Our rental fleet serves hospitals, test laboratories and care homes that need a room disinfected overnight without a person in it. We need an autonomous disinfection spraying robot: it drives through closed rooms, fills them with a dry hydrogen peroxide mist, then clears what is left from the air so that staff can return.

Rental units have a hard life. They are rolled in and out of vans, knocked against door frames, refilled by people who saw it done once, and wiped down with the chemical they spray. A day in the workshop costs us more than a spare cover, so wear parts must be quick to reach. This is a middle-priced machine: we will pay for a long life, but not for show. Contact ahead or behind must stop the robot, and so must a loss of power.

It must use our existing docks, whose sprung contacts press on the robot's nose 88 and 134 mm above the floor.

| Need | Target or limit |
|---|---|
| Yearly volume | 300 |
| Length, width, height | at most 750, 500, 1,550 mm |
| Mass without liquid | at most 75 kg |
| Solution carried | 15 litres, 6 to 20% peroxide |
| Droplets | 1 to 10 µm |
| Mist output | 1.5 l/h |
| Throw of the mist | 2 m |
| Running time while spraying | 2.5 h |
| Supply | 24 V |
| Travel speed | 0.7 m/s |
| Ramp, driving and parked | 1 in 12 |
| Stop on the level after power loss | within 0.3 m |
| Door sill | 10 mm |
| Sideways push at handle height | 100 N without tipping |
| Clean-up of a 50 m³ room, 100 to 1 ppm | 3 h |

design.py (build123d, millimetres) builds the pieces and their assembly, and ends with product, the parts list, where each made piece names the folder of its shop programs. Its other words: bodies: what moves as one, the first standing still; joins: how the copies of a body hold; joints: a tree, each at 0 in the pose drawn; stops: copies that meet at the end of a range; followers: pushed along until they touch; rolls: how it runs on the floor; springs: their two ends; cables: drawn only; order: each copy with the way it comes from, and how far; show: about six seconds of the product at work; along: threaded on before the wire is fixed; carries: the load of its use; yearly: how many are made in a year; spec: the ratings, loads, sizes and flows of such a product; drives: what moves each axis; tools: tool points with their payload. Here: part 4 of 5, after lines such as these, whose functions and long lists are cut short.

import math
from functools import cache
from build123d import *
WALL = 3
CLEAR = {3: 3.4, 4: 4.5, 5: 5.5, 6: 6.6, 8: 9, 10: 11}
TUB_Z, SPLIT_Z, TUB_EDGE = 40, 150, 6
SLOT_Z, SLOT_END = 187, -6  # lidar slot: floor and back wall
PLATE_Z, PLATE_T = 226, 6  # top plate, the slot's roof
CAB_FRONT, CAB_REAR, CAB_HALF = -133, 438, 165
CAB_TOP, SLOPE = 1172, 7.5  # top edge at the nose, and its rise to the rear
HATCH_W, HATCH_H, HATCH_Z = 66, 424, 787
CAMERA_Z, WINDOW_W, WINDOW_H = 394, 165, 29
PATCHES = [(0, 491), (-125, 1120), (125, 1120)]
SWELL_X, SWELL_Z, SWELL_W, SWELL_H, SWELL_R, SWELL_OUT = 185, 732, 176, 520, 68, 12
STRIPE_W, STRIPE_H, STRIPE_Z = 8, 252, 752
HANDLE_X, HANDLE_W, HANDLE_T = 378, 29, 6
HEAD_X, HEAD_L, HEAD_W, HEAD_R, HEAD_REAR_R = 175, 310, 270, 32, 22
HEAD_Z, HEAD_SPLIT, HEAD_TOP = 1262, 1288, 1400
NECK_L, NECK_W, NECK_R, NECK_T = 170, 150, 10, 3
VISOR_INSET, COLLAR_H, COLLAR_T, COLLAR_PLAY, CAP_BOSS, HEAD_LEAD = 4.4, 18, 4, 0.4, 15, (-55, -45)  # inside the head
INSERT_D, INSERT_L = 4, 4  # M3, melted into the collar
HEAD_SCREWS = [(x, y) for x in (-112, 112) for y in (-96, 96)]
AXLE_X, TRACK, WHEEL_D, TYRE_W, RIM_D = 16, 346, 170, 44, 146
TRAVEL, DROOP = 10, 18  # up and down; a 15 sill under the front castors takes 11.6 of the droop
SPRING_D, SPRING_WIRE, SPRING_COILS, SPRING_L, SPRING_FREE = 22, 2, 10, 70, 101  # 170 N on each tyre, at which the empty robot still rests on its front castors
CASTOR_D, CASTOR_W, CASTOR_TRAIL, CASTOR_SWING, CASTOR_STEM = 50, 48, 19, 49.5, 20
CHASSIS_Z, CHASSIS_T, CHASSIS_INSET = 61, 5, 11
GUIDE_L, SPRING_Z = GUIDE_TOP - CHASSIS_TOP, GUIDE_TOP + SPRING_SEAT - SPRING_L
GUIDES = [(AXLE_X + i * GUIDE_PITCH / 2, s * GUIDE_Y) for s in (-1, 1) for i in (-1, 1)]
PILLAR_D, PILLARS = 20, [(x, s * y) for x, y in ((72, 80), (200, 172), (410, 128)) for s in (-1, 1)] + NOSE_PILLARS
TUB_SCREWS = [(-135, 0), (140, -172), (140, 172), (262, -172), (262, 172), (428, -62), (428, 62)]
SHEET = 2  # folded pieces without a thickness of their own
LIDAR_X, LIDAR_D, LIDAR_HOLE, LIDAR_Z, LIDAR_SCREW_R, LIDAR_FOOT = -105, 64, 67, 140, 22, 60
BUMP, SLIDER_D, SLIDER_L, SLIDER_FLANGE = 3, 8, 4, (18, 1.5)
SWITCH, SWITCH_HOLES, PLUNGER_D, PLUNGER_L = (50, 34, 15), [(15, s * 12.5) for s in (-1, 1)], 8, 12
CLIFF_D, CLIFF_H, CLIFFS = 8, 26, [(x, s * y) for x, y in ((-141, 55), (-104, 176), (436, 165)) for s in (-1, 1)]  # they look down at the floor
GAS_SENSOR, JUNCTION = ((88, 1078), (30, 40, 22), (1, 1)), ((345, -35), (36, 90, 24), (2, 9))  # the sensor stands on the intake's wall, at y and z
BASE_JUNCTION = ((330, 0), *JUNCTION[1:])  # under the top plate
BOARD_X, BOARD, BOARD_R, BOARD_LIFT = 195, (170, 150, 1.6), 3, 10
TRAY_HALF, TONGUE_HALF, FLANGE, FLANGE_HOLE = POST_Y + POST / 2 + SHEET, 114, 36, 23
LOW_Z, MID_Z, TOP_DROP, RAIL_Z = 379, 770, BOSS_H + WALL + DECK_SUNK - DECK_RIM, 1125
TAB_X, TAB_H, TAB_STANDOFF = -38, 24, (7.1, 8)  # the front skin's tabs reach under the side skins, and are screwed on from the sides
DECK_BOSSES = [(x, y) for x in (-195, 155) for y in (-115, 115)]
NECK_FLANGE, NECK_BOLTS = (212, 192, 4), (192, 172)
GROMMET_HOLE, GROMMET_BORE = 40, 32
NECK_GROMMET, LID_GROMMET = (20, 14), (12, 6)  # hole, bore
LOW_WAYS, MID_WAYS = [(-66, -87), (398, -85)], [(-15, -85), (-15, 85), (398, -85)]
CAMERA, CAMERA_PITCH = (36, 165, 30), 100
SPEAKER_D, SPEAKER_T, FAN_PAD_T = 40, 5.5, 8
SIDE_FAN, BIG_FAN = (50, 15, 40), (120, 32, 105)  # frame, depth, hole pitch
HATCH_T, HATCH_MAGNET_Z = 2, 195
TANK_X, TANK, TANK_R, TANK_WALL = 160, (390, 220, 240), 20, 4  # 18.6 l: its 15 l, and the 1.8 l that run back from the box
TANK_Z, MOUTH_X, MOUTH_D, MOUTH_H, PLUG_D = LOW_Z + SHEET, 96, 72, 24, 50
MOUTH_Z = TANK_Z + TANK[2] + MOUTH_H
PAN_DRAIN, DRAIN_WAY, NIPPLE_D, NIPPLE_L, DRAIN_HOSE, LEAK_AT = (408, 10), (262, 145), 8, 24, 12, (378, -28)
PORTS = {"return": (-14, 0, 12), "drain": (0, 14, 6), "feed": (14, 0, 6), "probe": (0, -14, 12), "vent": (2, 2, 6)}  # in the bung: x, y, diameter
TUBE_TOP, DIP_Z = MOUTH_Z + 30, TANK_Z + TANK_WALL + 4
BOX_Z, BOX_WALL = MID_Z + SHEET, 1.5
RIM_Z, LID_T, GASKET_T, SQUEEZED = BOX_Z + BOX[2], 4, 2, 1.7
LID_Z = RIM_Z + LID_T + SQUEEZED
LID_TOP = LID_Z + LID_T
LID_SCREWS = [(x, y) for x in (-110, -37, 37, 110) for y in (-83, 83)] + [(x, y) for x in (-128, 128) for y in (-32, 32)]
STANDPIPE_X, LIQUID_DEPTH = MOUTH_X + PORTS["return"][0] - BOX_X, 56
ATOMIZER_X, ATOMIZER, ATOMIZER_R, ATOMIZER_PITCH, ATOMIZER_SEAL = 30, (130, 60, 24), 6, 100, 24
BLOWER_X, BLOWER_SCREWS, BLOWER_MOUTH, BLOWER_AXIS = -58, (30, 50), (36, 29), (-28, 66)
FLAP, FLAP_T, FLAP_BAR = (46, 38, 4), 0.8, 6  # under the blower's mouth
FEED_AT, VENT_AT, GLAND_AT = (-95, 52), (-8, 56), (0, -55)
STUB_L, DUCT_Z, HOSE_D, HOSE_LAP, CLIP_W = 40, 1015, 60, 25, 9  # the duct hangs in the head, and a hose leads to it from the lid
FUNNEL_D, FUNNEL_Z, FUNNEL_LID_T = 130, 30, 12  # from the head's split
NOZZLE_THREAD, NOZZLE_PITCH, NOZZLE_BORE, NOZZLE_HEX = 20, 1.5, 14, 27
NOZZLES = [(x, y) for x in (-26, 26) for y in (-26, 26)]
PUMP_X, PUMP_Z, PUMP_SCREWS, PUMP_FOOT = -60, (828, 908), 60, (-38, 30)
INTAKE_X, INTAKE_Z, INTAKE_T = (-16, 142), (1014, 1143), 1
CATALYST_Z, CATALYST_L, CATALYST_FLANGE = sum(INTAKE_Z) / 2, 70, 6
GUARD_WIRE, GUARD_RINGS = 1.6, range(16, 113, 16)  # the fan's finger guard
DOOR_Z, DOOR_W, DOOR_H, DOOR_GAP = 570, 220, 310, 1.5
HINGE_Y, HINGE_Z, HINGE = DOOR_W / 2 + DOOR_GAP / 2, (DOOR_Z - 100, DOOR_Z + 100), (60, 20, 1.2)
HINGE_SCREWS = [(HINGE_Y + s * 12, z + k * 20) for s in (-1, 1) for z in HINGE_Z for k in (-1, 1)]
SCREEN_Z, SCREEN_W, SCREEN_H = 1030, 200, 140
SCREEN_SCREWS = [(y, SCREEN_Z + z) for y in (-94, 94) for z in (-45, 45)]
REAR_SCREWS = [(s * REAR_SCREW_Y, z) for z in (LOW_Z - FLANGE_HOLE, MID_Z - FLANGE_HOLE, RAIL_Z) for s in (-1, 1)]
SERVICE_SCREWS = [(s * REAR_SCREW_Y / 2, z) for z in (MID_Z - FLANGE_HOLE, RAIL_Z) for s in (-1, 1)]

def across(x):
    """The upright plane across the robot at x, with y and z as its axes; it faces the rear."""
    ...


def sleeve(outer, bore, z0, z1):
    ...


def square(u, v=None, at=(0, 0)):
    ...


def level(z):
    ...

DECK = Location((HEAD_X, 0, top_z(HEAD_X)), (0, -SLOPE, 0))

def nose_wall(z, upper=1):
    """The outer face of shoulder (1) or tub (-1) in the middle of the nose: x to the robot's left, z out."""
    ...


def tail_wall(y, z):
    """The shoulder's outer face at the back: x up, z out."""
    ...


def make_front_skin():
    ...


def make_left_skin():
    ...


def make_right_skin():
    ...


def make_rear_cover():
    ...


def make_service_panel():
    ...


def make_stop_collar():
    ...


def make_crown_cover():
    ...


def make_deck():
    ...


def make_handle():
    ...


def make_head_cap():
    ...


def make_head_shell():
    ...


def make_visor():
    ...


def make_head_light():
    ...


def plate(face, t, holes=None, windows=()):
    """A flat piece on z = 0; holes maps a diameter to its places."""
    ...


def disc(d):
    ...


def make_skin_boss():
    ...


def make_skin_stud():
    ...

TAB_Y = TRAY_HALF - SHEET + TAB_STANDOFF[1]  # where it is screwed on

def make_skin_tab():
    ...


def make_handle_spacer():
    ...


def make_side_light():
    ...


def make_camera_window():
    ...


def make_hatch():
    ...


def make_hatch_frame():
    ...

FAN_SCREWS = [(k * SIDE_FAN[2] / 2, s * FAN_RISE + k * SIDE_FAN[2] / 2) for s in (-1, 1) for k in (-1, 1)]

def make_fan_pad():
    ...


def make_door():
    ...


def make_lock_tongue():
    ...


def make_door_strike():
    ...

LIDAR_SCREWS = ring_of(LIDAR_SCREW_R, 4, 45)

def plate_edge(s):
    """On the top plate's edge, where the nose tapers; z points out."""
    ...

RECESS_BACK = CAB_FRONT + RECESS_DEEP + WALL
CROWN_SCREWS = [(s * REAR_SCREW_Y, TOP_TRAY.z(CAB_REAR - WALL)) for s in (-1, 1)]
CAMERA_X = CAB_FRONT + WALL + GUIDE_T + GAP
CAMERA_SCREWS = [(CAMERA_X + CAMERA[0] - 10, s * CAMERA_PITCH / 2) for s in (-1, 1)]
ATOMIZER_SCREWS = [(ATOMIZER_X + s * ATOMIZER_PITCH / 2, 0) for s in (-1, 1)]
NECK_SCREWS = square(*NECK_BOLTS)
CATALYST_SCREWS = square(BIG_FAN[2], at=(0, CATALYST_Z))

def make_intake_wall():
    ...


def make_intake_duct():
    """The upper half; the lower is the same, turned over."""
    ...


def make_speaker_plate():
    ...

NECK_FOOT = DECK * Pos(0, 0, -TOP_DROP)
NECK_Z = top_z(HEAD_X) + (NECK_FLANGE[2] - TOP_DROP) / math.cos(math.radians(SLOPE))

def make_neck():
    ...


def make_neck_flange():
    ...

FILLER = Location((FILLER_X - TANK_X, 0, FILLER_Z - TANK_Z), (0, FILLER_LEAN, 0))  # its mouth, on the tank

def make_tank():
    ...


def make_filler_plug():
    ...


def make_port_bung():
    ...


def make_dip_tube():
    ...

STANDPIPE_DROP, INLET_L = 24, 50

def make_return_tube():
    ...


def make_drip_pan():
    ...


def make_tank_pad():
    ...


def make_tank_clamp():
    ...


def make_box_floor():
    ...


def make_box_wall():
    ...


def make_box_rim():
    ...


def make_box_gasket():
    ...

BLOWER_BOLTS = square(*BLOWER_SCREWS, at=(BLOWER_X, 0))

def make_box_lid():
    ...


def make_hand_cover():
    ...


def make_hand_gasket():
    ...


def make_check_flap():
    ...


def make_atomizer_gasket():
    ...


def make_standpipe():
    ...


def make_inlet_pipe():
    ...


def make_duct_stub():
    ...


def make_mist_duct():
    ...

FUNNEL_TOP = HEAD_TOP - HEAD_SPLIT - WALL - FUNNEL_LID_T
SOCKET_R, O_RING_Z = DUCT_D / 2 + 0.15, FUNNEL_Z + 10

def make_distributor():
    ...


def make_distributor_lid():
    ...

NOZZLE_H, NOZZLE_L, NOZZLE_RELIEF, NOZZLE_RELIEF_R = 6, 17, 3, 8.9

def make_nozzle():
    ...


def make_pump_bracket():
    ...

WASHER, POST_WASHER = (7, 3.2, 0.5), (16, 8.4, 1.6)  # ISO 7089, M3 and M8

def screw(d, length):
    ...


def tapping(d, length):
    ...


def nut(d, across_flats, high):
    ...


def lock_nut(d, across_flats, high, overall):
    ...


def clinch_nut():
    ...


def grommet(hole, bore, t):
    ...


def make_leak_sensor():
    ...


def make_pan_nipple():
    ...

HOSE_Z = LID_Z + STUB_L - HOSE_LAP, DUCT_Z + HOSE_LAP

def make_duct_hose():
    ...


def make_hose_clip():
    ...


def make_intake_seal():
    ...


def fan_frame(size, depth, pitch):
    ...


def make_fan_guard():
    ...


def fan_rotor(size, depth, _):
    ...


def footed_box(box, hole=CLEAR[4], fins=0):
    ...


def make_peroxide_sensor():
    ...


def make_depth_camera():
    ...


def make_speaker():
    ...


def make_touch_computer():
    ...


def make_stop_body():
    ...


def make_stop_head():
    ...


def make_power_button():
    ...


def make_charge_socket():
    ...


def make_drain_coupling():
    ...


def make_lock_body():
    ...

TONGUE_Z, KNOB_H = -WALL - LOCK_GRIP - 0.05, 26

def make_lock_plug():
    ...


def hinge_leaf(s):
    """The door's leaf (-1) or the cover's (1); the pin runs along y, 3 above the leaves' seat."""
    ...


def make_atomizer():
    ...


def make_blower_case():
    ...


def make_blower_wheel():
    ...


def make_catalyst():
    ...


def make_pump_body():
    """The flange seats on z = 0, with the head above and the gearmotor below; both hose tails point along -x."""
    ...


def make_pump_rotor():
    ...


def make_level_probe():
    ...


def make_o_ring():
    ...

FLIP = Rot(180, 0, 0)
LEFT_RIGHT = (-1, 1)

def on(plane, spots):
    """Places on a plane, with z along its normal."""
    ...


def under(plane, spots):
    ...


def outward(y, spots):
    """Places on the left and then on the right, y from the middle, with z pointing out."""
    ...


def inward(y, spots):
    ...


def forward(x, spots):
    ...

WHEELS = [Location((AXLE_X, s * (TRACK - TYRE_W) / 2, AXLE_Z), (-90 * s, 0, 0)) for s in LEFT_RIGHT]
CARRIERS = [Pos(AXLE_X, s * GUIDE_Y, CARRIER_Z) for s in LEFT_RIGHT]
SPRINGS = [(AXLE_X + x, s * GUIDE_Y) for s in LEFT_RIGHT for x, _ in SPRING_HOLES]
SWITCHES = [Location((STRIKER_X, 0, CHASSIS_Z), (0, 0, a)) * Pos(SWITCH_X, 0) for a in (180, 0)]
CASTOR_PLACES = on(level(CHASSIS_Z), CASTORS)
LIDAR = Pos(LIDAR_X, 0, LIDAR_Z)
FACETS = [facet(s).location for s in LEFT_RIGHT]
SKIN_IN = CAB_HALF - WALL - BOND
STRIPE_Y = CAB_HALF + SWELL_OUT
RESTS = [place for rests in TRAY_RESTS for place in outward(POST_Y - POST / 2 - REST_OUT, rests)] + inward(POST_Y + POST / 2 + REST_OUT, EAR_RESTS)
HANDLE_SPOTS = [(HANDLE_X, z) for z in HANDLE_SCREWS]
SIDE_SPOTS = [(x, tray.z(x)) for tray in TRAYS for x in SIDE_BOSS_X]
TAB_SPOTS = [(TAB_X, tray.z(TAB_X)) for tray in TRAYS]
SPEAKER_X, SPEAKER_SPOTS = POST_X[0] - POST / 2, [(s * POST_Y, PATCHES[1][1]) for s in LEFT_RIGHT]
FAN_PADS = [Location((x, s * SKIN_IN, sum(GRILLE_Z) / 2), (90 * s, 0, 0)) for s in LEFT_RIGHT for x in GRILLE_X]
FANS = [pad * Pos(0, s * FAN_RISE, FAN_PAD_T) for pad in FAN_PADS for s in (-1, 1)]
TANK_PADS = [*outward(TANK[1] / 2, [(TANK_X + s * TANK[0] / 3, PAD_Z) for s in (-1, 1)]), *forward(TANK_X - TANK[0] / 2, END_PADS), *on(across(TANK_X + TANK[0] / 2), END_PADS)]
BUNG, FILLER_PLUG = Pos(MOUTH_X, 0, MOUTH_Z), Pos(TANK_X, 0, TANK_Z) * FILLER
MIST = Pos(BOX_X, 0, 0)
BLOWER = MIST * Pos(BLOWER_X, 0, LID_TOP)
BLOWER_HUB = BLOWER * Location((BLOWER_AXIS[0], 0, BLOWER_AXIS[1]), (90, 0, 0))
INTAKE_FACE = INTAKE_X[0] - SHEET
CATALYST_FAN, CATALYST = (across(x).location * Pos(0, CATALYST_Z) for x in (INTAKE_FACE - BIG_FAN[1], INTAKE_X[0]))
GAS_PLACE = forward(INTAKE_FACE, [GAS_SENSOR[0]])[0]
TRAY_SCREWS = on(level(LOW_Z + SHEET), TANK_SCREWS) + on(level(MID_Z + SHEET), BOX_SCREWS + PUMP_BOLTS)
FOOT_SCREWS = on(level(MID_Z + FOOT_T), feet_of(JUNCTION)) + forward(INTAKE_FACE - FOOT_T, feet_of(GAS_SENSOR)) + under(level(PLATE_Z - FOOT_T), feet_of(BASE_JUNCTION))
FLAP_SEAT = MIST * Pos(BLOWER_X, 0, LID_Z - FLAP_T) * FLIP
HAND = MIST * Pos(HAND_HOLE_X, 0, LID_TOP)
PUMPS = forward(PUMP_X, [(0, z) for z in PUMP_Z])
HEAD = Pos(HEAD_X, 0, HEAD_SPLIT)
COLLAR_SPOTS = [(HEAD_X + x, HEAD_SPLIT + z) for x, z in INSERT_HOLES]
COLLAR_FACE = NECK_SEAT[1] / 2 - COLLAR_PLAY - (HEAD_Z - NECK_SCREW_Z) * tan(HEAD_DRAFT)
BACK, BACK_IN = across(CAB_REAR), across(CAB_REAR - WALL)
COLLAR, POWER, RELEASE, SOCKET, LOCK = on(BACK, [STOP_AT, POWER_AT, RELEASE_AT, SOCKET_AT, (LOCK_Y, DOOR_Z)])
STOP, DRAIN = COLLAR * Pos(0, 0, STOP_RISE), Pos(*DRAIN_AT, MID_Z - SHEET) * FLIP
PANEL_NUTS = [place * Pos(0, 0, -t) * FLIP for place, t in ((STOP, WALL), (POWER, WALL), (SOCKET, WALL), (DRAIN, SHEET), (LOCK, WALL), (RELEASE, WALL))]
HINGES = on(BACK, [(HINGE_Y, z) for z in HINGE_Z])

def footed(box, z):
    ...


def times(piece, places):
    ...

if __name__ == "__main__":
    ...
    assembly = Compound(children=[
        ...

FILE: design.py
        *times(clinch_nut(), forward(CAB_REAR - WALL - SHEET, REAR_SCREWS + CROWN_SCREWS + SERVICE_SCREWS)),  # Cover nut
        *times(sleeve(TAB_STANDOFF[0], 5, 0, TAB_STANDOFF[1]), outward(TRAY_HALF - SHEET, TAB_SPOTS)),  # Tab standoff
        *times(grommet(GROMMET_HOLE, GROMMET_BORE, SHEET), on(level(LOW_Z), LOW_WAYS) + on(level(MID_Z), MID_WAYS)),  # Tray grommet
        Pos(CAMERA_X, 0, CAMERA_Z) * make_depth_camera(),  # Depth camera-1
        *times(screw(4, 8), under(level(LOW_Z - SHEET), CAMERA_SCREWS)),  # Camera screw
        Pos(0, 0, LOW_Z) * make_drip_pan(),  # Drip pan-1
        Pos(*PAN_DRAIN, TANK_Z) * make_pan_nipple(),  # Pan nipple-1
        Pos(*LEAK_AT, TANK_Z) * make_leak_sensor(),  # Leak sensor-1
        *times(make_tank_pad(), TANK_PADS),  # Tank pad
        Pos(TANK_X, 0, TANK_Z) * make_tank(),  # Tank-1
        *times(make_tank_clamp(), [Location((TANK_X, 0, LOW_Z), (0, 0, a)) for a in (180, 0)]),  # Tank clamp
        *times(screw(5, 8), TRAY_SCREWS + FOOT_SCREWS),  # Tray screw
        FILLER_PLUG * make_filler_plug(),  # Filler plug-1
        BUNG * make_port_bung(),  # Port bung-1
        *times(make_dip_tube(), [BUNG * Pos(*PORTS[name][:2], DIP_Z - MOUTH_Z) for name in ("feed", "drain")]),  # Dip tube
        BUNG * Pos(*PORTS["return"][:2], DIP_Z - MOUTH_Z) * make_return_tube(),  # Return tube-1
        BUNG * Pos(*PORTS["probe"][:2]) * make_level_probe(),  # Level probe-1
        MIST * Pos(0, 0, MID_Z) * make_box_floor(),  # Box floor-1
        *times(make_box_wall(), [MIST * Location((0, 0, BOX_Z), (0, 0, a)) for a in (0, 180)]),  # Box wall
        MIST * Pos(0, 0, RIM_Z) * make_box_rim(),  # Box rim-1
        MIST * Pos(STANDPIPE_X, 0, BOX_Z - STANDPIPE_DROP) * make_standpipe(),  # Standpipe-1
        *times(make_atomizer_gasket(), [MIST * p for p in on(level(BOX_Z), ATOMIZER_SCREWS)]),  # Atomizer gasket
        MIST * Pos(ATOMIZER_X, 0, BOX_Z + SQUEEZED) * make_atomizer(),  # Atomizer-1
        *times(screw(4, 12), [MIST * p for p in under(level(MID_Z), ATOMIZER_SCREWS)]),  # Atomizer screw
        MIST * Pos(0, 0, RIM_Z + LID_T) * make_box_gasket(),  # Box gasket-1
        MIST * Pos(0, 0, LID_Z) * make_box_lid(),  # Box lid-1
        *times(screw(4, 10), [MIST * p for p in on(level(LID_TOP), LID_SCREWS)]),  # Lid screw
        HAND * make_hand_gasket(),  # Hand gasket-1
        HAND * Pos(0, 0, SQUEEZED) * make_hand_cover(),  # Hand cover-1
        MIST * Pos(0, 0, LID_Z) * make_duct_stub(),  # Duct stub-1
        MIST * Pos(0, 0, HOSE_Z[0]) * make_duct_hose(),  # Duct hose-1
        *times(make_hose_clip(), [MIST * Pos(0, 0, z) for z in (HOSE_Z[0] + HOSE_LAP / 2, HOSE_Z[1] - HOSE_LAP / 2)]),  # Hose clip
        MIST * Pos(0, 0, DUCT_Z) * make_mist_duct(),  # Mist duct-1
        *times(make_inlet_pipe(), [*(MIST * p for p in on(level(LID_TOP - INLET_L / 2), [FEED_AT, VENT_AT])), BUNG * Pos(*PORTS["vent"][:2], TUBE_TOP - MOUTH_Z - INLET_L)]),  # Inlet pipe
        MIST * Pos(*GLAND_AT, LID_TOP) * grommet(*LID_GROMMET, LID_T),  # Lid grommet-1
        MIST * Pos(BLOWER_X, 0, LID_Z - FLAP_T) * make_check_flap(),  # Check flap-1
        FLAP_SEAT * sleeve(*WASHER[:2], 0, WASHER[2]),  # Flap washer-1
        FLAP_SEAT * Pos(0, 0, WASHER[2]) * screw(3, 5),  # Flap screw-1
        Location() * make_intake_wall(),  # Intake wall-1
        *times(make_intake_duct(), [Pos(0, 0, CATALYST_Z) * turn for turn in (Location(), FLIP)]),  # Intake duct
        *times(make_intake_seal(), inward(SKIN_IN, [(sum(INTAKE_X) / 2, CATALYST_Z)])),  # Intake seal
        CATALYST_FAN * fan_frame(*BIG_FAN),  # Catalyst fan frame-1
        CATALYST_FAN * fan_rotor(*BIG_FAN),  # Catalyst fan rotor-1
        CATALYST * make_catalyst(),  # Catalyst-1
        CATALYST_FAN * FLIP * make_fan_guard(),  # Fan guard-1
        *times(screw(4, 45), forward(INTAKE_FACE - BIG_FAN[1] - GUARD_WIRE, CATALYST_SCREWS)),  # Catalyst screw
        BLOWER * make_blower_case(),  # Blower case-1
        BLOWER_HUB * make_blower_wheel(),  # Blower wheel-1
        *times(screw(4, 8), [MIST * p for p in on(level(LID_TOP + 3), BLOWER_BOLTS)]),  # Blower screw
        Pos(0, 0, MID_Z) * make_pump_bracket(),  # Pump bracket-1
        *times(make_pump_body(), PUMPS),  # Pump body
        *times(make_pump_rotor(), PUMPS),  # Pump rotor
        *times(screw(4, 8), [pump * p for pump in PUMPS for p in under(level(-SHEET), [(0, s * PUMP_SCREWS / 2) for s in (-1, 1)])]),  # Pump screw
        GAS_PLACE * make_peroxide_sensor(),  # Peroxide sensor-1
        *times(footed_box(JUNCTION, CLEAR[5]), [footed(JUNCTION, MID_Z), footed(BASE_JUNCTION, PLATE_Z) * FLIP]),  # Junction block
        *times(make_speaker_plate(), forward(SPEAKER_X, SPEAKER_SPOTS)),  # Speaker plate
        *times(make_speaker(), forward(RECESS_BACK, PATCHES[:1]) + forward(SPEAKER_X - SHEET - SPEAKER_T, SPEAKER_SPOTS)),  # Speaker
        NECK_FOOT * make_neck_flange(),  # Neck flange-1
        Pos(HEAD_X, 0, NECK_Z) * make_neck(),  # Neck-1
        *times(screw(5, 10), [NECK_FOOT * p for p in on(level(NECK_FLANGE[2]), NECK_SCREWS)]),  # Neck bolt
        NECK_FOOT * Pos(*HEAD_LEAD, NECK_FLANGE[2]) * grommet(*NECK_GROMMET, NECK_FLANGE[2] + SHEET),  # Neck grommet-1
        DECK * make_deck(),  # Deck-1
        *times(make_skin_boss(), [NECK_FOOT * p for p in on(Plane.XY, DECK_BOSSES)]),  # Skin boss
        *times(tapping(4.2, 13), [NECK_FOOT * p for p in under(level(-SHEET), DECK_BOSSES)]),  # Skin screw
        Location() * make_front_skin(),  # Front skin-1
        *times(make_skin_tab(), [Pos(0, 0, z) * turn for turn in (FLIP, Location()) for _, z in TAB_SPOTS]),  # Skin tab
        *times(screw(5, 8), outward(TAB_Y + SHEET, TAB_SPOTS)),  # Tab screw
        on(across(CAB_FRONT + WALL), [(0, CAMERA_Z)])[0] * make_camera_window(),  # Camera window-1
        on(across(RECESS_BACK), [(0, HATCH_Z)])[0] * make_hatch_frame(),  # Hatch frame-1
        *times(plate(disc(10), WALL), on(across(RECESS_BACK), [(0, HATCH_Z + s * HATCH_MAGNET_Z) for s in (-1, 1)])),  # Hatch magnet
        forward(RECESS_BACK, [(0, HATCH_Z)])[0] * make_hatch(),  # Hatch-1
        Location() * make_left_skin(),  # Left skin-1
        Location() * make_right_skin(),  # Right skin-1
        *times(make_skin_stud(), outward(TRAY_HALF, SIDE_SPOTS)),  # Skin stud
        *times(make_side_light(), inward(STRIPE_Y, [(SWELL_X, STRIPE_Z)])),  # Side light
        *times(make_fan_pad(), FAN_PADS),  # Fan pad
        *times(fan_frame(*SIDE_FAN), FANS),  # Side fan frame
        *times(fan_rotor(*SIDE_FAN), FANS),  # Side fan rotor
        *times(tapping(3.5, 22), [pad * p for pad in FAN_PADS for p in on(level(FAN_PAD_T + SIDE_FAN[1]), FAN_SCREWS)]),  # Fan screw
        *times(make_handle_spacer(), inward(CAB_HALF, HANDLE_SPOTS)),  # Handle spacer
        Location() * make_rear_cover(),  # Rear cover-1
        Location() * make_crown_cover(),  # Crown cover-1
        *times(screw(5, 8), on(BACK, REAR_SCREWS + CROWN_SCREWS)),  # Cover screw
        BACK.location * make_service_panel(),  # Service panel-1
        *times(screw(5, 12), on(BACK.offset(WALL), SERVICE_SCREWS)),  # Service screw
        on(BACK.offset(WALL), [(0, SCREEN_Z)])[0] * make_touch_computer(),  # Touch computer-1
        *times(screw(4, 8), under(BACK, SCREEN_SCREWS)),  # Screen screw
        COLLAR * make_stop_collar(),  # Stop collar-1
        STOP * make_stop_body(),  # Stop button body-1
        STOP * make_stop_head(),  # Stop button head-1
        POWER * make_power_button(),  # Power button-1
        RELEASE * make_power_button(),  # Release button-1
        SOCKET * make_charge_socket(),  # Charge socket-1
        DRAIN * make_drain_coupling(),  # Drain coupling-1
        LOCK * make_lock_body(),  # Lock body-1
        LOCK * make_lock_plug(),  # Lock plug-1
        LOCK * Pos(0, 0, TONGUE_Z - SHEET) * make_lock_tongue(),  # Lock tongue-1
        LOCK * Pos(0, 0, TONGUE_Z - SHEET) * FLIP * screw(5, 8),  # Tongue screw-1
        *times(nut(22, 26, 5), PANEL_NUTS),  # Panel nut
        on(BACK_IN, [(0, DOOR_Z)])[0] * make_door(),  # Door-1
        on(BACK_IN, [(-DOOR_W / 2 - 4, DOOR_Z)])[0] * make_door_strike(),  # Door strike-1
        *times(hinge_leaf(-1), HINGES),  # Door leaf
        *times(hinge_leaf(1), HINGES),  # Cover leaf
        *times(screw(4, 10), on(BACK.offset(HINGE[2]), HINGE_SCREWS)),  # Hinge screw
        *times(lock_nut(4, 7, 3.2, 5), under(BACK_IN, HINGE_SCREWS)),  # Hinge nut
        Location() * make_handle(),  # Handle-1
        *times(screw(6, 30), outward(CAB_HALF + HANDLE_T, HANDLE_SPOTS)),  # Handle screw
        HEAD * make_head_shell(),  # Head shell-1
        HEAD * make_head_cap(),  # Head cap-1
        HEAD * make_visor(),  # Visor-1
        HEAD * make_head_light(),  # Head light-1
        *times(tapping(4.2, 13), [HEAD * p for p in under(level(HEAD_TOP - HEAD_SPLIT - CAP_BOSS - WALL), HEAD_SCREWS)]),  # Head screw
        HEAD * make_distributor(),  # Distributor-1
        HEAD * Pos(0, 0, FUNNEL_TOP) * make_distributor_lid(),  # Distributor lid-1
        HEAD * Pos(0, 0, O_RING_Z) * make_o_ring(),  # Duct seal-1
        *times(make_nozzle(), [HEAD * p for p in on(level(HEAD_TOP - HEAD_SPLIT), NOZZLES)]),  # Nozzle
        *times(sleeve(INSERT_D, 3, -INSERT_L, 0), outward(COLLAR_FACE, COLLAR_SPOTS)),  # Neck insert
        *times(screw(3, 8), outward(NECK_W / 2, COLLAR_SPOTS)),  # Neck screw
    ])


# ---- The product ----

WHITE, DARK, BLUE = "#f1f0f2 plastic", "#1d2f36 plastic", "#12a5e8 plastic"
SIDES = ("left", "right")
UP, DOWN, AHEAD, BEHIND = [0, 0, 1], [0, 0, -1], [-1, 0, 0], [1, 0, 0]
OUT = ([0, -1, 0], [0, 1, 0])
DECK_UP = [-math.sin(math.radians(SLOPE)), 0, math.cos(math.radians(SLOPE))]


def made(material, finish, *names):
    return {name: {"folder": name.lower().replace(" ", "_"), "material": material, "finish": finish} for name in names}


def standard(size, *names, finish="stainless steel"):
    return {name: {"bought": size, "finish": finish} for name in names}


def bought(name, material, finish, grams, *threads):
    return {"bought": name, "material": material, "finish": finish, "grams": grams, **({"threads": list(threads)} if threads else {})}


def thread(d, z0, z1, x=0, y=0, male=False):
    pitch = {3: 0.5, 4: 0.7, 5: 0.8, 6: 1, CLIFF_D: 1, 10: 1.5, 20: NOZZLE_PITCH, 22: 1.5}[d]
    return {"male": male, "d": d, "pitch": pitch, "from": [x, y, z0], "to": [x, y, z1]}


def n(name, *numbers):
    """Copies by number; a range counts from 0."""
    return [f"{name}-{k}" for v in numbers for k in ([v] if isinstance(v, int) else [i + 1 for i in v])]


def part(name, count, k):
    """The k-th lot of count copies."""
    return n(name, range(k * count, (k + 1) * count))


PANEL_THREAD = thread(22, -0.5, -13, male=True)
CASTOR = "soft-tread twin castor, wheels 50, stem M10 x 20, 40 kg"
STATOR = "hub motor stator 100 x 22, 27 slots, 24 V 150 W, 5 N m, Hall sensors"
LIDAR_UNIT = "lidar scan motor with its laser ranging head, 360 deg, 25 m, 12 V 3 W"
SMALL_FAN, LARGE_FAN = "brushless fan motor with frame and impeller, 50 x 15, 12 V 1.2 W", "brushless fan motor with frame and impeller, 120 x 32, 24 V 18 W"
BLOWER_UNIT, PUMP = "brushless blower motor with wheel and scroll, 97 x 33, 24 V 22 W", "gear motor with peristaltic pump head, 24 V 8 W, 300 rpm, 450 ml/min, silicone tube"
STOP_UNIT, LOCK_UNIT, BUTT = "one-piece latching emergency stop switch M22, red mushroom 40, two break contacts", "quarter-turn lock M22 with keyed wing knob, square drive 7", "butt hinge 60 x 40 x 1.2, stainless, 2 screws a leaf"
BRAKE, SWITCH_UNIT = "flat spring-applied brake 5 N m, 88 x 20, 24 V 11 W, square drive 42", "sealed limit switch with sprung plunger, 18 N, stroke 4, break contact, 24 V 1 A"

pieces = {
    **made("ABS", WHITE, "Shoulder", "Sonar facet", "Left cheek", "Right cheek", "Wheel disc", "Tail cover", "Front skin", "Left skin", "Right skin", "Crown cover", "Head cap", "Head shell",
           "Skin boss", "Skin stud", "Cheek boss", "Hatch frame"),
    **made("ABS", DARK, "Bumper tub", "Lidar deck", "Deck post", "Rear cover", "Deck", "Fan pad", "Door strike", "Service panel", "Bumper striker", "Tail skid"),
    **made("ABS", "yellow plastic", "Stop collar"),
    **made("acrylic", BLUE, "Bumper light", "Tail light", "Light ring", "Side light", "Head light"),
    **made("acrylic", "#26343b plastic", "Visor"),
    **made("acrylic", "#07080c plastic", "Camera window"),
    **made("structural steel S355", "black paint", "Chassis plate"),
    **made("structural steel S355", "zinc steel", "Guide bridge", "Axle clamp"),
    **made("steel DC01", "zinc steel", "Lidar bracket"),
    **made("steel DC01", "#f1f0f2 paint", "Hatch"),
    **made("stainless steel 303", "stainless steel", "Wheel axle", "Tub slider"),
    **made("hardened shaft steel", "ground steel", "Guide post"),
    **made("spring steel", "blackened steel", "Wheel spring"),
    **made("aluminium 6061-T6", "aluminium", "Wheel hub", "Wheel carrier", "Pillar", "Handle spacer"),
    **made("aluminium 6061-T6", "black paint", "Hub cover"),
    **made("aluminium 6063-T6", "aluminium", "Front post", "Rear post"),
    **made("aluminium 6063-T6", "#141414 paint", "Neck"),
    **made("aluminium 5052-H32", "#141414 paint", "Neck flange"),
    **made("aluminium 5052-H32", "#1d2f36 paint", "Top plate", "Door"),
    **made("aluminium 5052-H32", "aluminium", "Lower tray", "Middle tray", "Top tray", "Rear rail", "Speaker plate", "Pump bracket", "Tank clamp", "Handle", "Battery strap", "Battery stop",
           "Skin tab", "Intake wall", "Intake duct"),
    **made("PVC", "grey plastic", "Drip pan"),
    **made("stainless steel 316", "stainless steel", "Box floor", "Box wall", "Box rim", "Box lid", "Standpipe", "Inlet pipe", "Duct stub", "Hand cover", "Mist duct", "Nozzle"),
    **made("brass C360", "nickel", "Charging contact", "Contact sleeve"),
    **made("HDPE", "#e9ebe4 plastic", "Tank", "Distributor", "Distributor lid"),
    **made("PTFE", "white plastic", "Dip tube", "Return tube"),
    **made("silicone", "#c9553a rubber", "Filler plug", "Port bung", "Box gasket", "Hand gasket", "Atomizer gasket", "Check flap"),
    **made("stainless steel 304", "stainless steel", "Lock tongue"),
    **made("rubber EPDM", "black rubber", "Tank pad"),
    **made("foam", "black rubber", "Battery pad"),
    **made("rubber NR", "black rubber", "Bump stop", "Rebound stop"),
    **made("FR4", "green", "Control board"),
    **standard("ISO7380 M3x6", "Board screw", "Edge screw"), **standard("ISO7380 M3x8", "Lidar screw", "Contact screw", "Neck screw"), **standard("ISO7380 M3x10", "Shoulder screw"),
    **standard("ISO7380 M3x5", "Flap screw"), **standard("ISO7089 M3", "Flap washer"), **standard("ISO7380 M4x8", "Unit screw", "Camera screw", "Blower screw", "Pump screw", "Screen screw"),
    **standard("ISO7380 M4x10", "Hub screw", "Lid screw", "Hinge screw"), **standard("ISO7380 M4x12", "Atomizer screw"), **standard("ISO7380 M4x45", "Catalyst screw"),
    **standard("ISO7380 M4x20", "Switch screw"), **standard("ISO7089 M8", "Post washer"), **standard("ISO2338 5x30", "Rest pin"),
    **standard("ISO7380 M5x8", "Tongue screw", "Tray screw", "Cover screw", "Battery screw", "Tab screw"), **standard("ISO7380 M5x10", "Neck bolt"), **standard("ISO7380 M5x12", "Tub screw", "Service screw"),
    **standard("ISO7380 M6x10", "Frame screw"), **standard("ISO7380 M6x20", "Clamp screw"), **standard("ISO7380 M6x30", "Handle screw"),
    **standard("ISO7380 M8x20", "Chassis bolt", "Bridge bolt", "Pillar bolt"), **standard("ISO7380 M8x25", "Post bolt"), **standard("ISO10642 M4x10", "Lidar deck screw", finish="blackened steel"),
    **standard("TAPPING 4.2x13", "Cheek screw", "Skin screw", "Head screw"), **standard("TAPPING 3.5x22", "Fan screw"), **standard("INSERT M3x4", "Neck insert", finish="brass"),
    **standard("INSERT M4x8", "Deck insert", finish="brass"),
    **standard("ISO10511 M4", "Hinge nut"), **standard("ISO7040 M10", "Castor nut"), **standard("CLINCH M5", "Tray nut", "Cover nut"), **standard("STANDOFF M5x8", "Tab standoff"),
    **standard("BEARING 6804", "Hub bearing inner ring", "Hub bearing outer ring", finish="steel"), **standard("BEARING 6802", "Cover bearing inner ring", "Cover bearing outer ring", finish="steel"),
    **standard("MAGNET 10x3", "Hatch magnet", finish="nickel"), **standard("ORING 52x2", "Duct seal", finish="black rubber"),
    "Castor stem": bought(CASTOR, "steel", "zinc steel", 23, thread(10, 0, CASTOR_STEM, male=True)),
    "Castor hood": bought(CASTOR, "PA6", "black plastic", 28),
    "Castor wheel": bought(CASTOR, "PA6", "black plastic", 17),
    "Tyre": bought("solid polyurethane tyre 170 x 44, bore 146, 80 kg", "polyurethane rubber", "black rubber", 290),
    "Motor stator": bought(STATOR, "laminated silicon steel", "steel", 780),
    "Motor winding": bought(STATOR, "copper", "copper", 110),
    "Motor magnet ring": bought("hub motor rotor ring 112 x 22, 30 neodymium magnets", "steel", "nickel", 310),
    "Encoder ring": bought("magnetic encoder ring 52, bore 42, 1024 pulses", "steel", "blackened steel", 45),
    "Encoder reader": bought("magnetic encoder reader, 5 V", "FR4", "green", 3),
    "Shaft seal": bought("rotary shaft seal 20 x 35 x 7, type A, nbr", "rubber NBR", "black rubber", 7),
    "Brake body": bought(BRAKE, "steel", "blackened steel", 600),
    "Brake disc": bought(BRAKE, "phenolic laminate", "dark grey", 30),
    "Guide bush": bought("linear ball bush 16 x 28 x 70, long, 1230 N", "bearing steel", "ground steel", 145),
    "Bumper switch": bought(SWITCH_UNIT, "zinc", "blue paint", 85),
    "Bumper plunger": bought(SWITCH_UNIT, "stainless steel", "stainless steel", 12),
    "Cliff sensor": bought("optical floor sensor M8 x 1 with background suppression, range 100, 5 V", "stainless steel", "stainless steel", 10, thread(CLIFF_D, 0, -CHASSIS_T - 2, male=True)),
    "Leak sensor": bought("optical leak sensor in a PVC sheath, 5 V", "PVC", "grey plastic", 7),
    "Pan nipple": bought("flanged hose nipple, tail 8, for solvent cement", "PVC", "grey plastic", 1.5),
    "Duct hose": bought("silicone hose, bore 52, wall 4, 135 long", "silicone", "#dfe6e6 rubber", 110),
    "Hose clip": bought("worm-drive hose clip 50 to 70, band 9", "stainless steel", "stainless steel", 22),
    "Intake seal": bought("self-adhesive EPDM foam strip 10 x 16", "foam", "black rubber", 10),
    "Thumb screw": bought("knurled thumb screw M5 x 8, with collar, head 20 x 11.5", "stainless steel", "stainless steel", 15, thread(5, 0, -8, male=True)),
    "Tub standoff": bought("hexagon standoff M5 x 17, 10 across flats, male and female", "steel", "zinc steel", 10, thread(5, 0, -CHASSIS_T, male=True), thread(5, 17, 5.2)),
    "Board standoff": bought("hexagon standoff M3 x 10, male and female", "brass", "nickel", 2, thread(3, 0, -PLATE_T, male=True), thread(3, BOARD_LIFT, 3)),
    "Slot nut": bought("slot nut M6 with sprung ball, for slot 8", "steel", "zinc steel", 8, thread(6, -0.4, -7.2)),
    "Panel nut": bought("panel nut M22 x 1.5", "PA6", "grey plastic", 3, thread(22, 0, 5)),
    "Plate grommet": bought("rubber grommet, hole 40, bore 32, panel 6", "rubber EPDM", "black rubber", 8),
    "Tray grommet": bought("rubber grommet, hole 40, bore 32, panel 2", "rubber EPDM", "black rubber", 6),
    "Lid grommet": bought("rubber grommet, hole 12, bore 6, panel 4", "silicone", "black rubber", 1),
    "Neck grommet": bought("rubber grommet, hole 20, bore 14, panel 6", "rubber EPDM", "black rubber", 2),
    "Switch grommet": bought("rubber grommet, hole 10, bore 5, panel 5", "rubber EPDM", "black rubber", 1),
    "Battery": bought("LiFePO4 battery 24 V 30 Ah with protection board, thermistor, outlets fused 40 A and 20 A, and dock-switched charge port", "lithium cells in ABS", "#2456a6 plastic", 7000),
    "Wheel driver": bought("two-channel hub servo driver, 24 V, 15 A a channel, 30 A peak, CAN", "aluminium", "black paint", 430),
    "Contactor": bought("DC contactor 24 V coil, 50 A", "PA6", "black plastic", 130),
    "Navigation computer": bought("fanless computer 12 V 25 W with Wi-Fi, CAN, audio amplifier and nine-axis inertial unit", "aluminium", "dark grey paint", 950),
    "Converter": bought("DC converter 24 V to 12 V, 10 A", "aluminium", "aluminium", 270),
    "Junction block": bought("plug-in distribution block, 24 ways, 10 A", "PA6", "grey plastic", 70),
    "Peroxide sensor": bought("hydrogen peroxide, humidity and temperature sensor, 5 V", "ABS", "light grey plastic", 30),
    "Lidar base": bought(LIDAR_UNIT, "aluminium", "black paint", 150, *(thread(3, 0, 8, *at) for at in LIDAR_SCREWS)),
    "Lidar head": bought(LIDAR_UNIT, "PC", "black plastic", 50),
    "Depth camera": bought("structured-light depth camera 165 x 30, USB 5 V 2.4 W", "ABS", "#0b0d14 plastic", 220, *(thread(4, -CAMERA[2] / 2, 8 - CAMERA[2] / 2, x - CAMERA_X, y) for x, y in CAMERA_SCREWS)),
    "Sonar": bought("ultrasonic ranging module, two 40 kHz probes, 5 V", "ABS", WHITE, 20),
    "Presence sensor": bought("infrared presence sensor, dome 24, 5 V", "ABS", "#c4d3dc plastic", 8),
    "Level probe": bought("capacitive level probe 12 x 270, PTFE sheath, high and low points, 5 V", "PTFE", "white plastic", 60),
    "Speaker": bought("flat sealed voice speaker 40, 8 ohm, 2 W", "steel", "black paint", 11),

    "LED strip": bought("LED strip, blue, 180 x 8, 12 V 1.2 W", "FR4", "#7fd4ff plastic", 4),
    "LED ring": bought("LED ring, blue, 178, 12 V 3 W", "FR4", "#7fd4ff plastic", 12),
    "Touch computer": bought("7 inch capacitive touch computer, 12 V 10 W", "aluminium", "black paint", 850, *(thread(4, 0, 6.5, y, z - SCREEN_Z) for y, z in SCREEN_SCREWS)),
    "Stop button body": bought(STOP_UNIT, "PA6", "yellow plastic", 42, PANEL_THREAD),
    "Stop button head": bought(STOP_UNIT, "PA6", "red plastic", 14),
    "Power button": bought("latching panel push button 22 mm, 24 V 3 A", "stainless steel", "stainless steel", 28, PANEL_THREAD),
    "Release button": bought("momentary panel push button 22 mm, 24 V 3 A", "stainless steel", "stainless steel", 28, PANEL_THREAD),
    "Charge socket": bought("charging socket M22, 2 poles, 30 V 15 A", "zinc", "nickel", 30, PANEL_THREAD),
    "Drain coupling": bought("open panel coupling M22 without a valve, tail 6", "PP", "white plastic", 14, PANEL_THREAD),
    "Lock body": bought(LOCK_UNIT, "zinc", "chrome", 28, PANEL_THREAD),
    "Lock plug": bought(LOCK_UNIT, "zinc", "chrome", 60, thread(5, TONGUE_Z - SHEET + 0.2, TONGUE_Z + 9)),
    "Door leaf": bought(BUTT, "stainless steel", "stainless steel", 14),
    "Cover leaf": bought(BUTT, "stainless steel", "stainless steel", 18),
    "Side fan frame": bought(SMALL_FAN, "PBT-GF30", "black plastic", 19),
    "Side fan rotor": bought(SMALL_FAN, "PBT-GF30", "dark grey plastic", 13),
    "Catalyst fan frame": bought(LARGE_FAN, "PBT-GF30", "black plastic", 170),
    "Catalyst fan rotor": bought(LARGE_FAN, "PBT-GF30", "dark grey plastic", 110),
    "Fan guard": bought("wire finger guard 120, holes 105", "stainless steel", "stainless steel", 32),
    "Catalyst": bought("manganese dioxide honeycomb catalyst cassette 118 x 70 with filter screens", "ceramic", "dark grey", 430, *(thread(4, 0, CATALYST_FLANGE, *at) for at in square(BIG_FAN[2]))),
    "Blower case": bought(BLOWER_UNIT, "PBT-GF30", "black plastic", 120),
    "Blower wheel": bought(BLOWER_UNIT, "PBT-GF30", "dark grey plastic", 70),
    "Pump body": bought(PUMP, "steel", "light grey plastic", 290, *(thread(4, 0, 6, 0, s * PUMP_SCREWS / 2) for s in (-1, 1))),
    "Pump rotor": bought(PUMP, "acetal (POM)", "#2456a6 plastic", 15),
    "Atomizer": bought("submersible ultrasonic atomizer, six 20 mm discs, 1.7 MHz, 24 V 120 W, 2.4 l/h, with dry-run cut-out", "stainless steel 316", "stainless steel", 620, *(thread(4, 0, 10, x - ATOMIZER_X) for x, _ in ATOMIZER_SCREWS)),
}
pieces["Duct seal"]["material"] = "rubber FKM"  # the peroxide mist wets it
pieces["Nozzle"]["threads"] = [thread(NOZZLE_THREAD, -NOZZLE_RELIEF, -NOZZLE_L, male=True)]
pieces["Distributor lid"]["threads"] = [thread(NOZZLE_THREAD, FUNNEL_LID_T, -3, *at) for at in NOZZLES]

bodies, joints, joins, stops, springs, drives = {"frame": []}, [], [], [], [], []


def joint(name, copies, place, axis=None, base="frame", kind="hinge", **more):
    """A body and the joint that carries it, along the z of its place unless an axis is given."""
    bodies[name] = copies
    joints.append({"name": name, "type": kind, "on": base, "moves": name, "at": list(place.position), "axis": axis or list(place.z_axis.direction), **more})


def driven(name, fixed, moving, place, rated, rpm):
    joint(name, [moving], place)
    drives.append({"joint": name, "by": [fixed, moving], "rated": rated, "peak": 2 * rated, "speed": 6 * rpm})


def join(how, host, *copies):
    joins.extend([copy, host, how] for lot in copies for copy in ([lot] if isinstance(lot, str) else lot))


def put(way, travel, *copies):
    return {"put": [copy for lot in copies for copy in ([lot] if isinstance(lot, str) else lot)], "from": list(way), "travel": travel}


def reach(copies, *moves):
    """Copies that are brought in round corners."""
    return {"put": copies, "path": list(moves)}


def group(name, first, *steps):
    return {"group": name, "steps": [{"put": [first]}, *steps]}


def back(way):
    return [-v for v in way]


# Machine screws without a lock nut are set with thread locker, and those in the mist box's lid with thread sealant.
order = []
for i, name in enumerate(SIDES):
    k, out = i + 1, OUT[i]
    hub, axle, cover, carrier, stator = (f"{piece}-{k}" for piece in ("Wheel hub", "Wheel axle", "Hub cover", "Wheel carrier", "Motor stator"))
    inner, outer = ([f"{which} bearing {ring} ring-{k}" for which in ("Hub", "Cover")] for ring in ("inner", "outer"))
    bushes, brake = part("Guide bush", 2, i), [f"Brake body-{k}", f"Brake disc-{k}"]
    joint(f"{name} suspension", [carrier, axle, stator, *inner, *bushes, brake[0], *part("Motor winding", 2, i), f"Encoder reader-{k}", f"Axle clamp-{k}", *part("Clamp screw", 2, i)],
          CARRIERS[i], kind="slide", range=[-DROOP, TRAVEL])  # it droops where the floor dips
    joint(f"{name} wheel", [hub, cover, *outer, brake[1], *part("Hub screw", 6, i), f"Tyre-{k}", f"Motor magnet ring-{k}", f"Encoder ring-{k}", f"Shaft seal-{k}"],
          WHEELS[i] * Pos(0, 0, TYRE_W / 2), [0, -1, 0], f"{name} suspension")
    drives.append({"joint": f"{name} wheel", "by": [stator, f"Motor magnet ring-{k}"], "rated": 5, "peak": 12, "speed": 540, "brake": True})
    stops += [{"joint": f"{name} suspension", "at": TRAVEL, "between": [bushes[0], f"Bump stop-{2 * i + 1}"]},
              {"joint": f"{name} suspension", "at": -DROOP, "between": [bushes[0], f"Rebound stop-{2 * i + 1}"]}]
    springs += [{"copy": f"Wheel spring-{j + 1}", "from": [f"{name} suspension", [*SPRINGS[j], SPRING_Z]], "to": ["frame", [*SPRINGS[j], SPRING_Z + SPRING_L]]} for j in (2 * i, 2 * i + 1)]
    join("press", hub, outer[0], f"Shaft seal-{k}")
    join("glue", hub, f"Motor magnet ring-{k}", f"Encoder ring-{k}", f"Tyre-{k}")
    join("press", cover, outer[1])
    join("press", axle, stator)
    join("glue", stator, f"Encoder reader-{k}")
    join("glue", carrier, bushes)  # retaining compound, which cures with the carrier on its posts
    join("glue", f"Guide bridge-{k}", part("Bump stop", 2, i))
    order += [
        group(f"{name} stator", axle, put(out, 30, stator, part("Motor winding", 2, i)), put(back(out), 70, f"Encoder reader-{k}")),
        group(f"{name} cover", cover, put(back(out), 15, inner[1], outer[1])),
        group(f"{name} motor", hub, put(out, 50, inner[0], outer[0]), put(back(out), 15, f"Shaft seal-{k}"), put(out, 50, f"Encoder ring-{k}"), put(out, 50, f"Motor magnet ring-{k}"),
              put(out, 95, f"@{name} stator"), put(out, 25, f"@{name} cover"), put(out, 25, part("Hub screw", 6, i)), put(out, 55, f"Tyre-{k}"), put(back(out), 70, brake)),
        group(f"{name} bridge", f"Guide bridge-{k}", put(DOWN, 10, part("Bump stop", 2, i))),
        group(f"{name} unit", carrier, put(UP, 80, bushes), put(DOWN, 140, f"@{name} motor"), put(DOWN, 90, f"Axle clamp-{k}"), put(DOWN, 90, part("Clamp screw", 2, i)))]

for i, place in enumerate(CASTOR_PLACES):
    swivel = f"castor {i + 1} swivel"
    joint(swivel, [f"Castor hood-{i + 1}"], place)
    for name, wheel in zip(SIDES, part("Castor wheel", 2, i)):
        joint(f"castor {i + 1} {name}", [wheel], place * Pos(CASTOR_TRAIL, 0, CASTOR_D / 2 - CHASSIS_Z), [0, -1, 0], swivel)
driven("lidar", "Lidar base-1", "Lidar head-1", LIDAR * Pos(0, 0, SLOT_Z - LIDAR_Z + 3), 0.01, 600)
driven("blower", "Blower case-1", "Blower wheel-1", BLOWER_HUB, 0.03, 4500)
driven("catalyst fan", "Catalyst fan frame-1", "Catalyst fan rotor-1", CATALYST_FAN, 0.004, 3000)
for i, name in enumerate(("feed pump", "drain pump")):
    driven(name, f"Pump body-{i + 1}", f"Pump rotor-{i + 1}", PUMPS[i], 0.15, 300)
for i, place in enumerate(FANS):
    driven(f"side fan {i + 1}", f"Side fan frame-{i + 1}", f"Side fan rotor-{i + 1}", place, 0.001, 5000)
joint("stop button", ["Stop button head-1"], STOP, AHEAD, kind="slide", range=[0, 5])
joint("door", ["Door-1", "Lock body-1", "Panel nut-5", *n("Door leaf", 1, 2), *part("Hinge screw", 4, 0), *part("Hinge nut", 4, 0)], HINGES[0] * Pos(0, 0, 3), UP, range=[0, 110], after={"lock": 90}, holds_by="hand")
joint("lock", ["Lock plug-1", "Lock tongue-1", "Tongue screw-1"], LOCK, base="door", range=[0, 90])
stops.append({"joint": "door", "at": 0, "between": ["Door-1", "Door strike-1"]})
joint("bumper", ["Bumper tub-1", "Bumper light-1", "Bumper striker-1", "Left cheek-1", "Right cheek-1", "Tail cover-1", "Tail light-1", *n("Contact sleeve", range(4)), *n("Contact screw", range(4)),
                 "Lidar deck-1", *n("Deck post", range(4)), *n("Deck insert", range(4)), *n("Lidar deck screw", range(4)),
                 *n("Cheek boss", range(8)), *n("Cheek screw", range(8)), *(copy for name in ("Charging contact", "Tail skid", "Light ring", "Wheel disc", "LED ring", "LED strip") for copy in n(name, 1, 2))],
      Pos(*TUB_SCREWS[0], TUB_Z), BEHIND, kind="slide", range=[-BUMP, BUMP])
stops += [{"joint": "bumper", "at": at, "between": ["Bumper tub-1", "Tub slider-1"]} for at in (-BUMP, BUMP)]
followers = []
for i, (name, way) in enumerate((("tail switch", AHEAD), ("nose switch", BEHIND))):
    joint(name, [f"Bumper plunger-{i + 1}"], SWITCHES[i] * Pos(0, 0, -SWITCH[2] / 2), way, kind="slide", range=[0, BUMP])
    followers.append({"joint": name, "between": [f"Bumper plunger-{i + 1}", "Bumper striker-1"], "toward": -1})

for j in range(4):
    join("press", f"Guide post-{j + 1}", f"Rebound stop-{j + 1}")
    join("press", f"Deck post-{j + 1}", f"Deck insert-{j + 1}")  # hot
for j, post in enumerate(("Front post-1", "Rear post-1", "Front post-2", "Rear post-2")):
    join("press", post, n("Rest pin", range(j, len(RESTS), 4)))
join("press", "Chassis plate-1", n("Switch grommet", 1, 2))
join("press", "Top plate-1", n("Plate grommet", 1, 2, 3))
join("press", "Neck flange-1", "Neck grommet-1")
join("press", "Lower tray-1", n("Tray nut", 1, 2), n("Cover nut", 1, 2), n("Tab standoff", 1, 4), n("Tray grommet", 1, 2))
join("press", "Middle tray-1", n("Tray nut", range(2, 10)), n("Cover nut", 3, 4, 9, 10), n("Tab standoff", 2, 5), n("Tray grommet", 3, 4, 5))
join("press", "Top tray-1", n("Tray nut", range(10, 14)), n("Cover nut", 7, 8), n("Tab standoff", 3, 6))
join("press", "Rear rail-1", n("Cover nut", 5, 6, 11, 12))
join("press", "Intake wall-1", n("Tray nut", 15, 16))
join("press", "Tank-1", "Filler plug-1", "Port bung-1")
join("press", "Port bung-1", n("Dip tube", 1, 2), "Return tube-1", "Level probe-1", "Inlet pipe-3")
join("press", "Duct seal-1", "Mist duct-1")
join("clamp", "Duct hose-1", n("Hose clip", 1, 2))
join("press", "Duct hose-1", "Duct stub-1", "Mist duct-1")
join("press", "Box lid-1", "Lid grommet-1")
join("press", "Head shell-1", n("Neck insert", range(4)))  # hot
join("glue", "Shoulder-1", n("Sonar facet", 1, 2), n("Sonar", 1, 6, 7), "Presence sensor-1")
join("glue", "Battery stop-1", "Battery pad-1")
join("glue", "Lower tray-1", "Drip pan-1")
join("glue", "Drip pan-1", n("Tank pad", range(8)), "Pan nipple-1", "Leak sensor-1")
join("glue", "Bumper tub-1", "Bumper light-1", "Bumper striker-1", n("Tail skid", 1, 2), n("Cheek boss", 7, 8), n("Deck post", range(4)))
join("glue", "Bumper light-1", "LED strip-1")
join("glue", "Tail cover-1", "Tail light-1")
join("glue", "Tail light-1", "LED strip-2")
join("glue", "Front skin-1", "Camera window-1", "Hatch frame-1", "Speaker-1", n("Sonar", 4, 5), n("Skin tab", range(6)))  # tabs, studs and bosses are bonded in a fixture
join("glue", "Hatch frame-1", n("Hatch magnet", 1, 2))
join("magnet", "Hatch-1", n("Hatch magnet", 1, 2))  # a suction cup lifts it off, to change the pumps' tubes
join("glue", "Deck-1", n("Skin boss", range(4)))
join("glue", "Crown cover-1", "Stop collar-1")
join("glue", "Rear cover-1", "Door strike-1")
join("glue", "Visor-1", "Head light-1", "LED strip-5", "Head shell-1")
join("weld", "Box floor-1", n("Box wall", 1, 2), "Standpipe-1")  # TIG, as are the next six
join("weld", "Box rim-1", n("Box wall", 1, 2))
join("weld", "Box wall-1", "Box wall-2")
join("weld", "Box lid-1", "Duct stub-1", n("Inlet pipe", 1, 2))
join("weld", "Intake wall-1", n("Intake duct", 1, 2))
join("weld", "Intake duct-1", "Intake duct-2")
join("weld", "Neck flange-1", "Neck-1")
join("weld", "Distributor-1", "Distributor lid-1")  # hot plate

for i, name in enumerate(SIDES):
    k, inside, cheek, skin = i + 1, back(OUT[i]), f"{name.title()} cheek-1", f"{name.title()} skin-1"
    join("glue", f"Sonar facet-{k}", f"Sonar-{k + 1}")
    join("glue", f"Speaker plate-{k}", f"Speaker-{k + 1}")
    join("glue", cheek, f"Light ring-{k}", part("Cheek boss", 3, i)[1:])
    join("glue", f"Light ring-{k}", f"Wheel disc-{k}", f"LED ring-{k}")
    join("glue", f"Wheel disc-{k}", part("Cheek boss", 3, i)[0])
    join("glue", skin, f"Side light-{k}", part("Fan pad", 2, i), part("Skin stud", 6, i), part("Handle spacer", 3, i), f"Intake seal-{k}")
    join("glue", f"Side light-{k}", f"LED strip-{k + 2}")
    order += [
        group(f"{name} speaker", f"Speaker plate-{k}", put(AHEAD, 20, f"Speaker-{k + 1}")),
        group(f"{name} cheek", cheek, put(OUT[i], 10, f"Light ring-{k}"), put(OUT[i], 10, f"Wheel disc-{k}"), put(inside, 20, f"LED ring-{k}"), put(inside, 20, part("Cheek boss", 3, i))),
        group(f"{name} skin", skin, put(inside, 25, f"Side light-{k}", part("Fan pad", 2, i), part("Skin stud", 6, i), part("Handle spacer", 3, i), f"Intake seal-{k}"), put(inside, 25, f"LED strip-{k + 2}"),
              *(put(inside, 25, f"Side fan frame-{j}", f"Side fan rotor-{j}") for j in range(4 * i + 1, 4 * i + 5)), put(inside, 30, part("Fan screw", 8, i)))]


def from_the_sides(travel, name, count, *numbers, inside=False):
    """These copies on the left, and their fellows, count further on, on the right."""
    return [put(back(out) if inside else out, travel, n(name, *(k + i * count for k in numbers))) for i, out in enumerate(OUT)]


CORNERS = [list(place.z_axis.direction) for place in FACETS]
NOSE_OUT, TUB_OUT, TAIL_OUT = list(nose_wall(0).z_dir), list(nose_wall(0, -1).z_dir), list(tail_wall(0, 0).z_dir)
order += [
    group("battery stop", "Battery stop-1", put(AHEAD, 20, "Battery pad-1")),
    group("lidar", "Lidar bracket-1", put(UP, 20, "Lidar base-1", "Lidar head-1"), put(DOWN, 85, n("Lidar screw", range(4)))),
    group("frame", "Top plate-1", put(UP, 30, n("Front post", 1, 2), n("Rear post", 1, 2), n("Plate grommet", 1, 2, 3)), put(DOWN, 35, n("Post bolt", range(4)), "Junction block-2"),
          put(DOWN, 45, n("Tray screw", 13, 14)), *(put(plate_edge(s).z_dir, 20, f"Edge screw-{i + 1}") for i, s in enumerate(LEFT_RIGHT)), put(UP, 900, n("Slot nut", range(26)))),
    group("shoulder", "Shoulder-1", *(put(CORNERS[i], 30, piece) for i in (0, 1) for piece in (f"Sonar facet-{i + 1}", f"Sonar-{i + 2}")), put(NOSE_OUT, 30, "Sonar-1", "Presence sensor-1"),
          put(TAIL_OUT, 30, n("Sonar", 6, 7))),
    group("tail", "Tail cover-1", put(AHEAD, 40, "Tail light-1"), put(AHEAD, 40, "LED strip-2")),
    group("tub", "Bumper tub-1", put(UP, 120, "Bumper light-1", "Bumper striker-1"), put(DOWN, 20, n("Tail skid", 1, 2)), put(BEHIND, 20, "LED strip-1", n("Cheek boss", 7, 8)),
          put(UP, 40, n("Deck post", range(4))), put(UP, 20, n("Deck insert", range(4))),
          put(TUB_OUT, 20, n("Charging contact", 1, 2)), put(back(TUB_OUT), 20, n("Contact sleeve", range(4))), put(back(TUB_OUT), 20, n("Contact screw", range(4))),
          *(step for i, name in enumerate(SIDES) for step in (put(OUT[i], 30, f"@{name} cheek"), put(back(OUT[i]), 20, part("Cheek screw", 3, i))))),
    group("pan", "Drip pan-1", put(UP, 70, "Pan nipple-1", "Leak sensor-1", n("Tank pad", range(8)))),
    group("lower tray", "Lower tray-1", put(DOWN, 45, n("Tray nut", 1, 2), n("Tray grommet", 1, 2)), put(AHEAD, 12, n("Cover nut", 1, 2)), *from_the_sides(15, "Tab standoff", 3, 1, inside=True),
          put(UP, 20, "Depth camera-1"), put(DOWN, 45, n("Camera screw", 1, 2)), put(UP, 60, "@pan")),
    group("tank", "Tank-1", put(FILLER.z_axis.direction, 60, "Filler plug-1"), put(UP, 50, "Port bung-1"), put(UP, 300, n("Dip tube", 1, 2), "Return tube-1", "Level probe-1", "Inlet pipe-3")),
    group("box", "Box floor-1", put(UP, 90, "Standpipe-1"), put(OUT[0], 90, "Box wall-1"), put(OUT[1], 90, "Box wall-2"), put(UP, 20, "Box rim-1"),
          put(UP, 120, n("Atomizer gasket", 1, 2)), put(UP, 120, "Atomizer-1"), put(DOWN, 40, n("Atomizer screw", 1, 2)), put(UP, 20, "Box gasket-1")),
    group("lid", "Box lid-1", put(UP, 40, "Duct stub-1", n("Inlet pipe", 1, 2)), put(UP, 20, "Lid grommet-1"), put(DOWN, 30, "Check flap-1"), put(DOWN, 30, "Flap washer-1"), put(DOWN, 30, "Flap screw-1"),
          put(UP, 50, "Hand gasket-1"), put(UP, 50, "Hand cover-1"), put(UP, 50, n("Thumb screw", 3, 4)),
          put(UP, 50, "Blower case-1", "Blower wheel-1"), put(UP, 130, n("Blower screw", range(4))), put(UP, 110, "Duct hose-1"), put(UP, 140, n("Hose clip", 1, 2))),
    group("pumps", "Pump bracket-1", *(put(AHEAD, 75, f"Pump body-{k}", f"Pump rotor-{k}") for k in (1, 2)), put(BEHIND, 75, n("Pump screw", range(4)))),
    group("middle tray", "Middle tray-1", put(DOWN, 45, n("Tray nut", range(2, 10)), n("Tray grommet", 3, 4, 5)), put(AHEAD, 12, n("Cover nut", 3, 4, 9, 10)),
          *from_the_sides(15, "Tab standoff", 3, 2, inside=True), put(DOWN, 70, "Drain coupling-1"), put(UP, 40, "Panel nut-4"),
          put(UP, 60, "@box"), put(UP, 20, "@pumps"), put(UP, 20, "Junction block-1"), put(UP, 190, n("Tray screw", range(2, 10))), put(UP, 40, "@lid"), put(UP, 170, n("Lid screw", range(len(LID_SCREWS))))),
    group("intake", "Intake wall-1", put(BEHIND, 12, n("Tray nut", 15, 16)), put(BEHIND, 20, "Intake duct-1"), put(DOWN, 80, "Intake duct-2"), put(OUT[0], 220, "Catalyst-1"), put(AHEAD, 110, "Catalyst fan frame-1", "Catalyst fan rotor-1"),
          put(AHEAD, 110, "Fan guard-1", "Peroxide sensor-1"), put(AHEAD, 110, n("Catalyst screw", range(4)), n("Tray screw", 11, 12))),
    group("rail", "Rear rail-1", put(AHEAD, 12, n("Cover nut", 5, 6, 11, 12))),
    group("neck", "Neck flange-1", put(UP, 30, "Neck-1")),
    group("deck", "Deck-1", put(back(DECK_UP), 25, n("Skin boss", range(4)))),
    group("top tray", "Top tray-1", put(back(DECK_UP), 45, n("Tray nut", range(10, 14))), put(AHEAD, 12, n("Cover nut", 7, 8)), *from_the_sides(15, "Tab standoff", 3, 3, inside=True),
          put(DECK_UP, 20, "@neck"), put(DECK_UP, 20, n("Neck bolt", range(4))),
          put(back(DECK_UP), 50, "Neck grommet-1"), put(UP, 90, "@deck"), put(back(DECK_UP), 45, n("Skin screw", range(4)))),
    group("front skin", "Front skin-1", put(BEHIND, 90, "Camera window-1", "Hatch frame-1", "Speaker-1", n("Skin tab", range(6))), put(BEHIND, 90, n("Hatch magnet", 1, 2)), put(AHEAD, 35, n("Sonar", 4, 5))),
    group("door", "Door-1", put(BEHIND, 30, "Lock body-1", "Lock plug-1"), put(AHEAD, 30, "Panel nut-5")),
    group("rear cover", "Rear cover-1", put(AHEAD, 55, "Door strike-1"), put(BEHIND, 45, "Charge socket-1"), put(AHEAD, 55, "Panel nut-3"),
          put(BEHIND, 30, "@door"), *(put(BEHIND, 20, f"Door leaf-{k}", f"Cover leaf-{k}") for k in (1, 2)), put(BEHIND, 20, n("Hinge screw", range(8))), put(AHEAD, 55, n("Hinge nut", range(8)), "Lock tongue-1"),
          put(AHEAD, 55, "Tongue screw-1")),
    group("service panel", "Service panel-1", put(BEHIND, 45, "Touch computer-1"), put(AHEAD, 55, n("Screen screw", range(4)))),
    group("stop", "Stop collar-1", put(BEHIND, 55, "Stop button body-1", "Stop button head-1"), put(AHEAD, 55, "Panel nut-1")),
    group("crown", "Crown cover-1", put(BEHIND, 45, "@stop"), put(BEHIND, 95, "Power button-1", "Release button-1"), put(AHEAD, 55, n("Panel nut", 2, 6))),
    group("distributor", "Distributor-1", put(UP, 20, "Distributor lid-1"), put(DOWN, 20, "Duct seal-1")),
    group("cap", "Head cap-1", put(DOWN, 120, "@distributor"), put(UP, 25, n("Nozzle", range(4)))),
    group("visor", "Visor-1", put(AHEAD, 85, "Head light-1"), put(BEHIND, 20, "LED strip-5")),
    group("head", "Head shell-1", *(put(OUT[i], 70, part("Neck insert", 2, i)) for i in (0, 1)), put(UP, 90, "@visor"), put(UP, 90, "@cap"), put(DOWN, 140, n("Head screw", range(4))), put(DOWN, 110, "Mist duct-1")),

    {"put": ["Chassis plate-1"]},
    *(put(DOWN, 25, f"Castor stem-{i + 1}", f"Castor hood-{i + 1}", part("Castor wheel", 2, i)) for i in range(4)),
    put(UP, 25, n("Castor nut", range(4)), n("Guide post", range(4)), n("Pillar", range(len(PILLARS))), n("Cliff sensor", range(6)), n("Switch grommet", 1, 2)),
    put(DOWN, 30, n("Post washer", range(4))), *(put(DOWN, 70, f"Bumper switch-{k}", f"Bumper plunger-{k}") for k in (1, 2)),
    put(DOWN, 30, n("Chassis bolt", range(len(GUIDES + PILLARS))), n("Tub standoff", range(7)), n("Switch screw", range(4))),
    put(UP, 120, n("Rebound stop", range(4))), put(UP, 170, "@left unit"), put(UP, 170, "@right unit"), put(UP, 130, n("Wheel spring", range(4))),
    *(put(UP, 70, f"@{name} bridge") for name in SIDES), put(UP, 30, n("Bridge bolt", range(4))),
    put(UP, 170, "Battery strap-1"), put(UP, 170, "@lidar"), put(UP, 170, n("Battery screw", range(4)), n("Unit screw", 1, 2)),
    put(UP, 90, "Lidar deck-1"),  # it lies captive round the lidar until the tub's posts take it
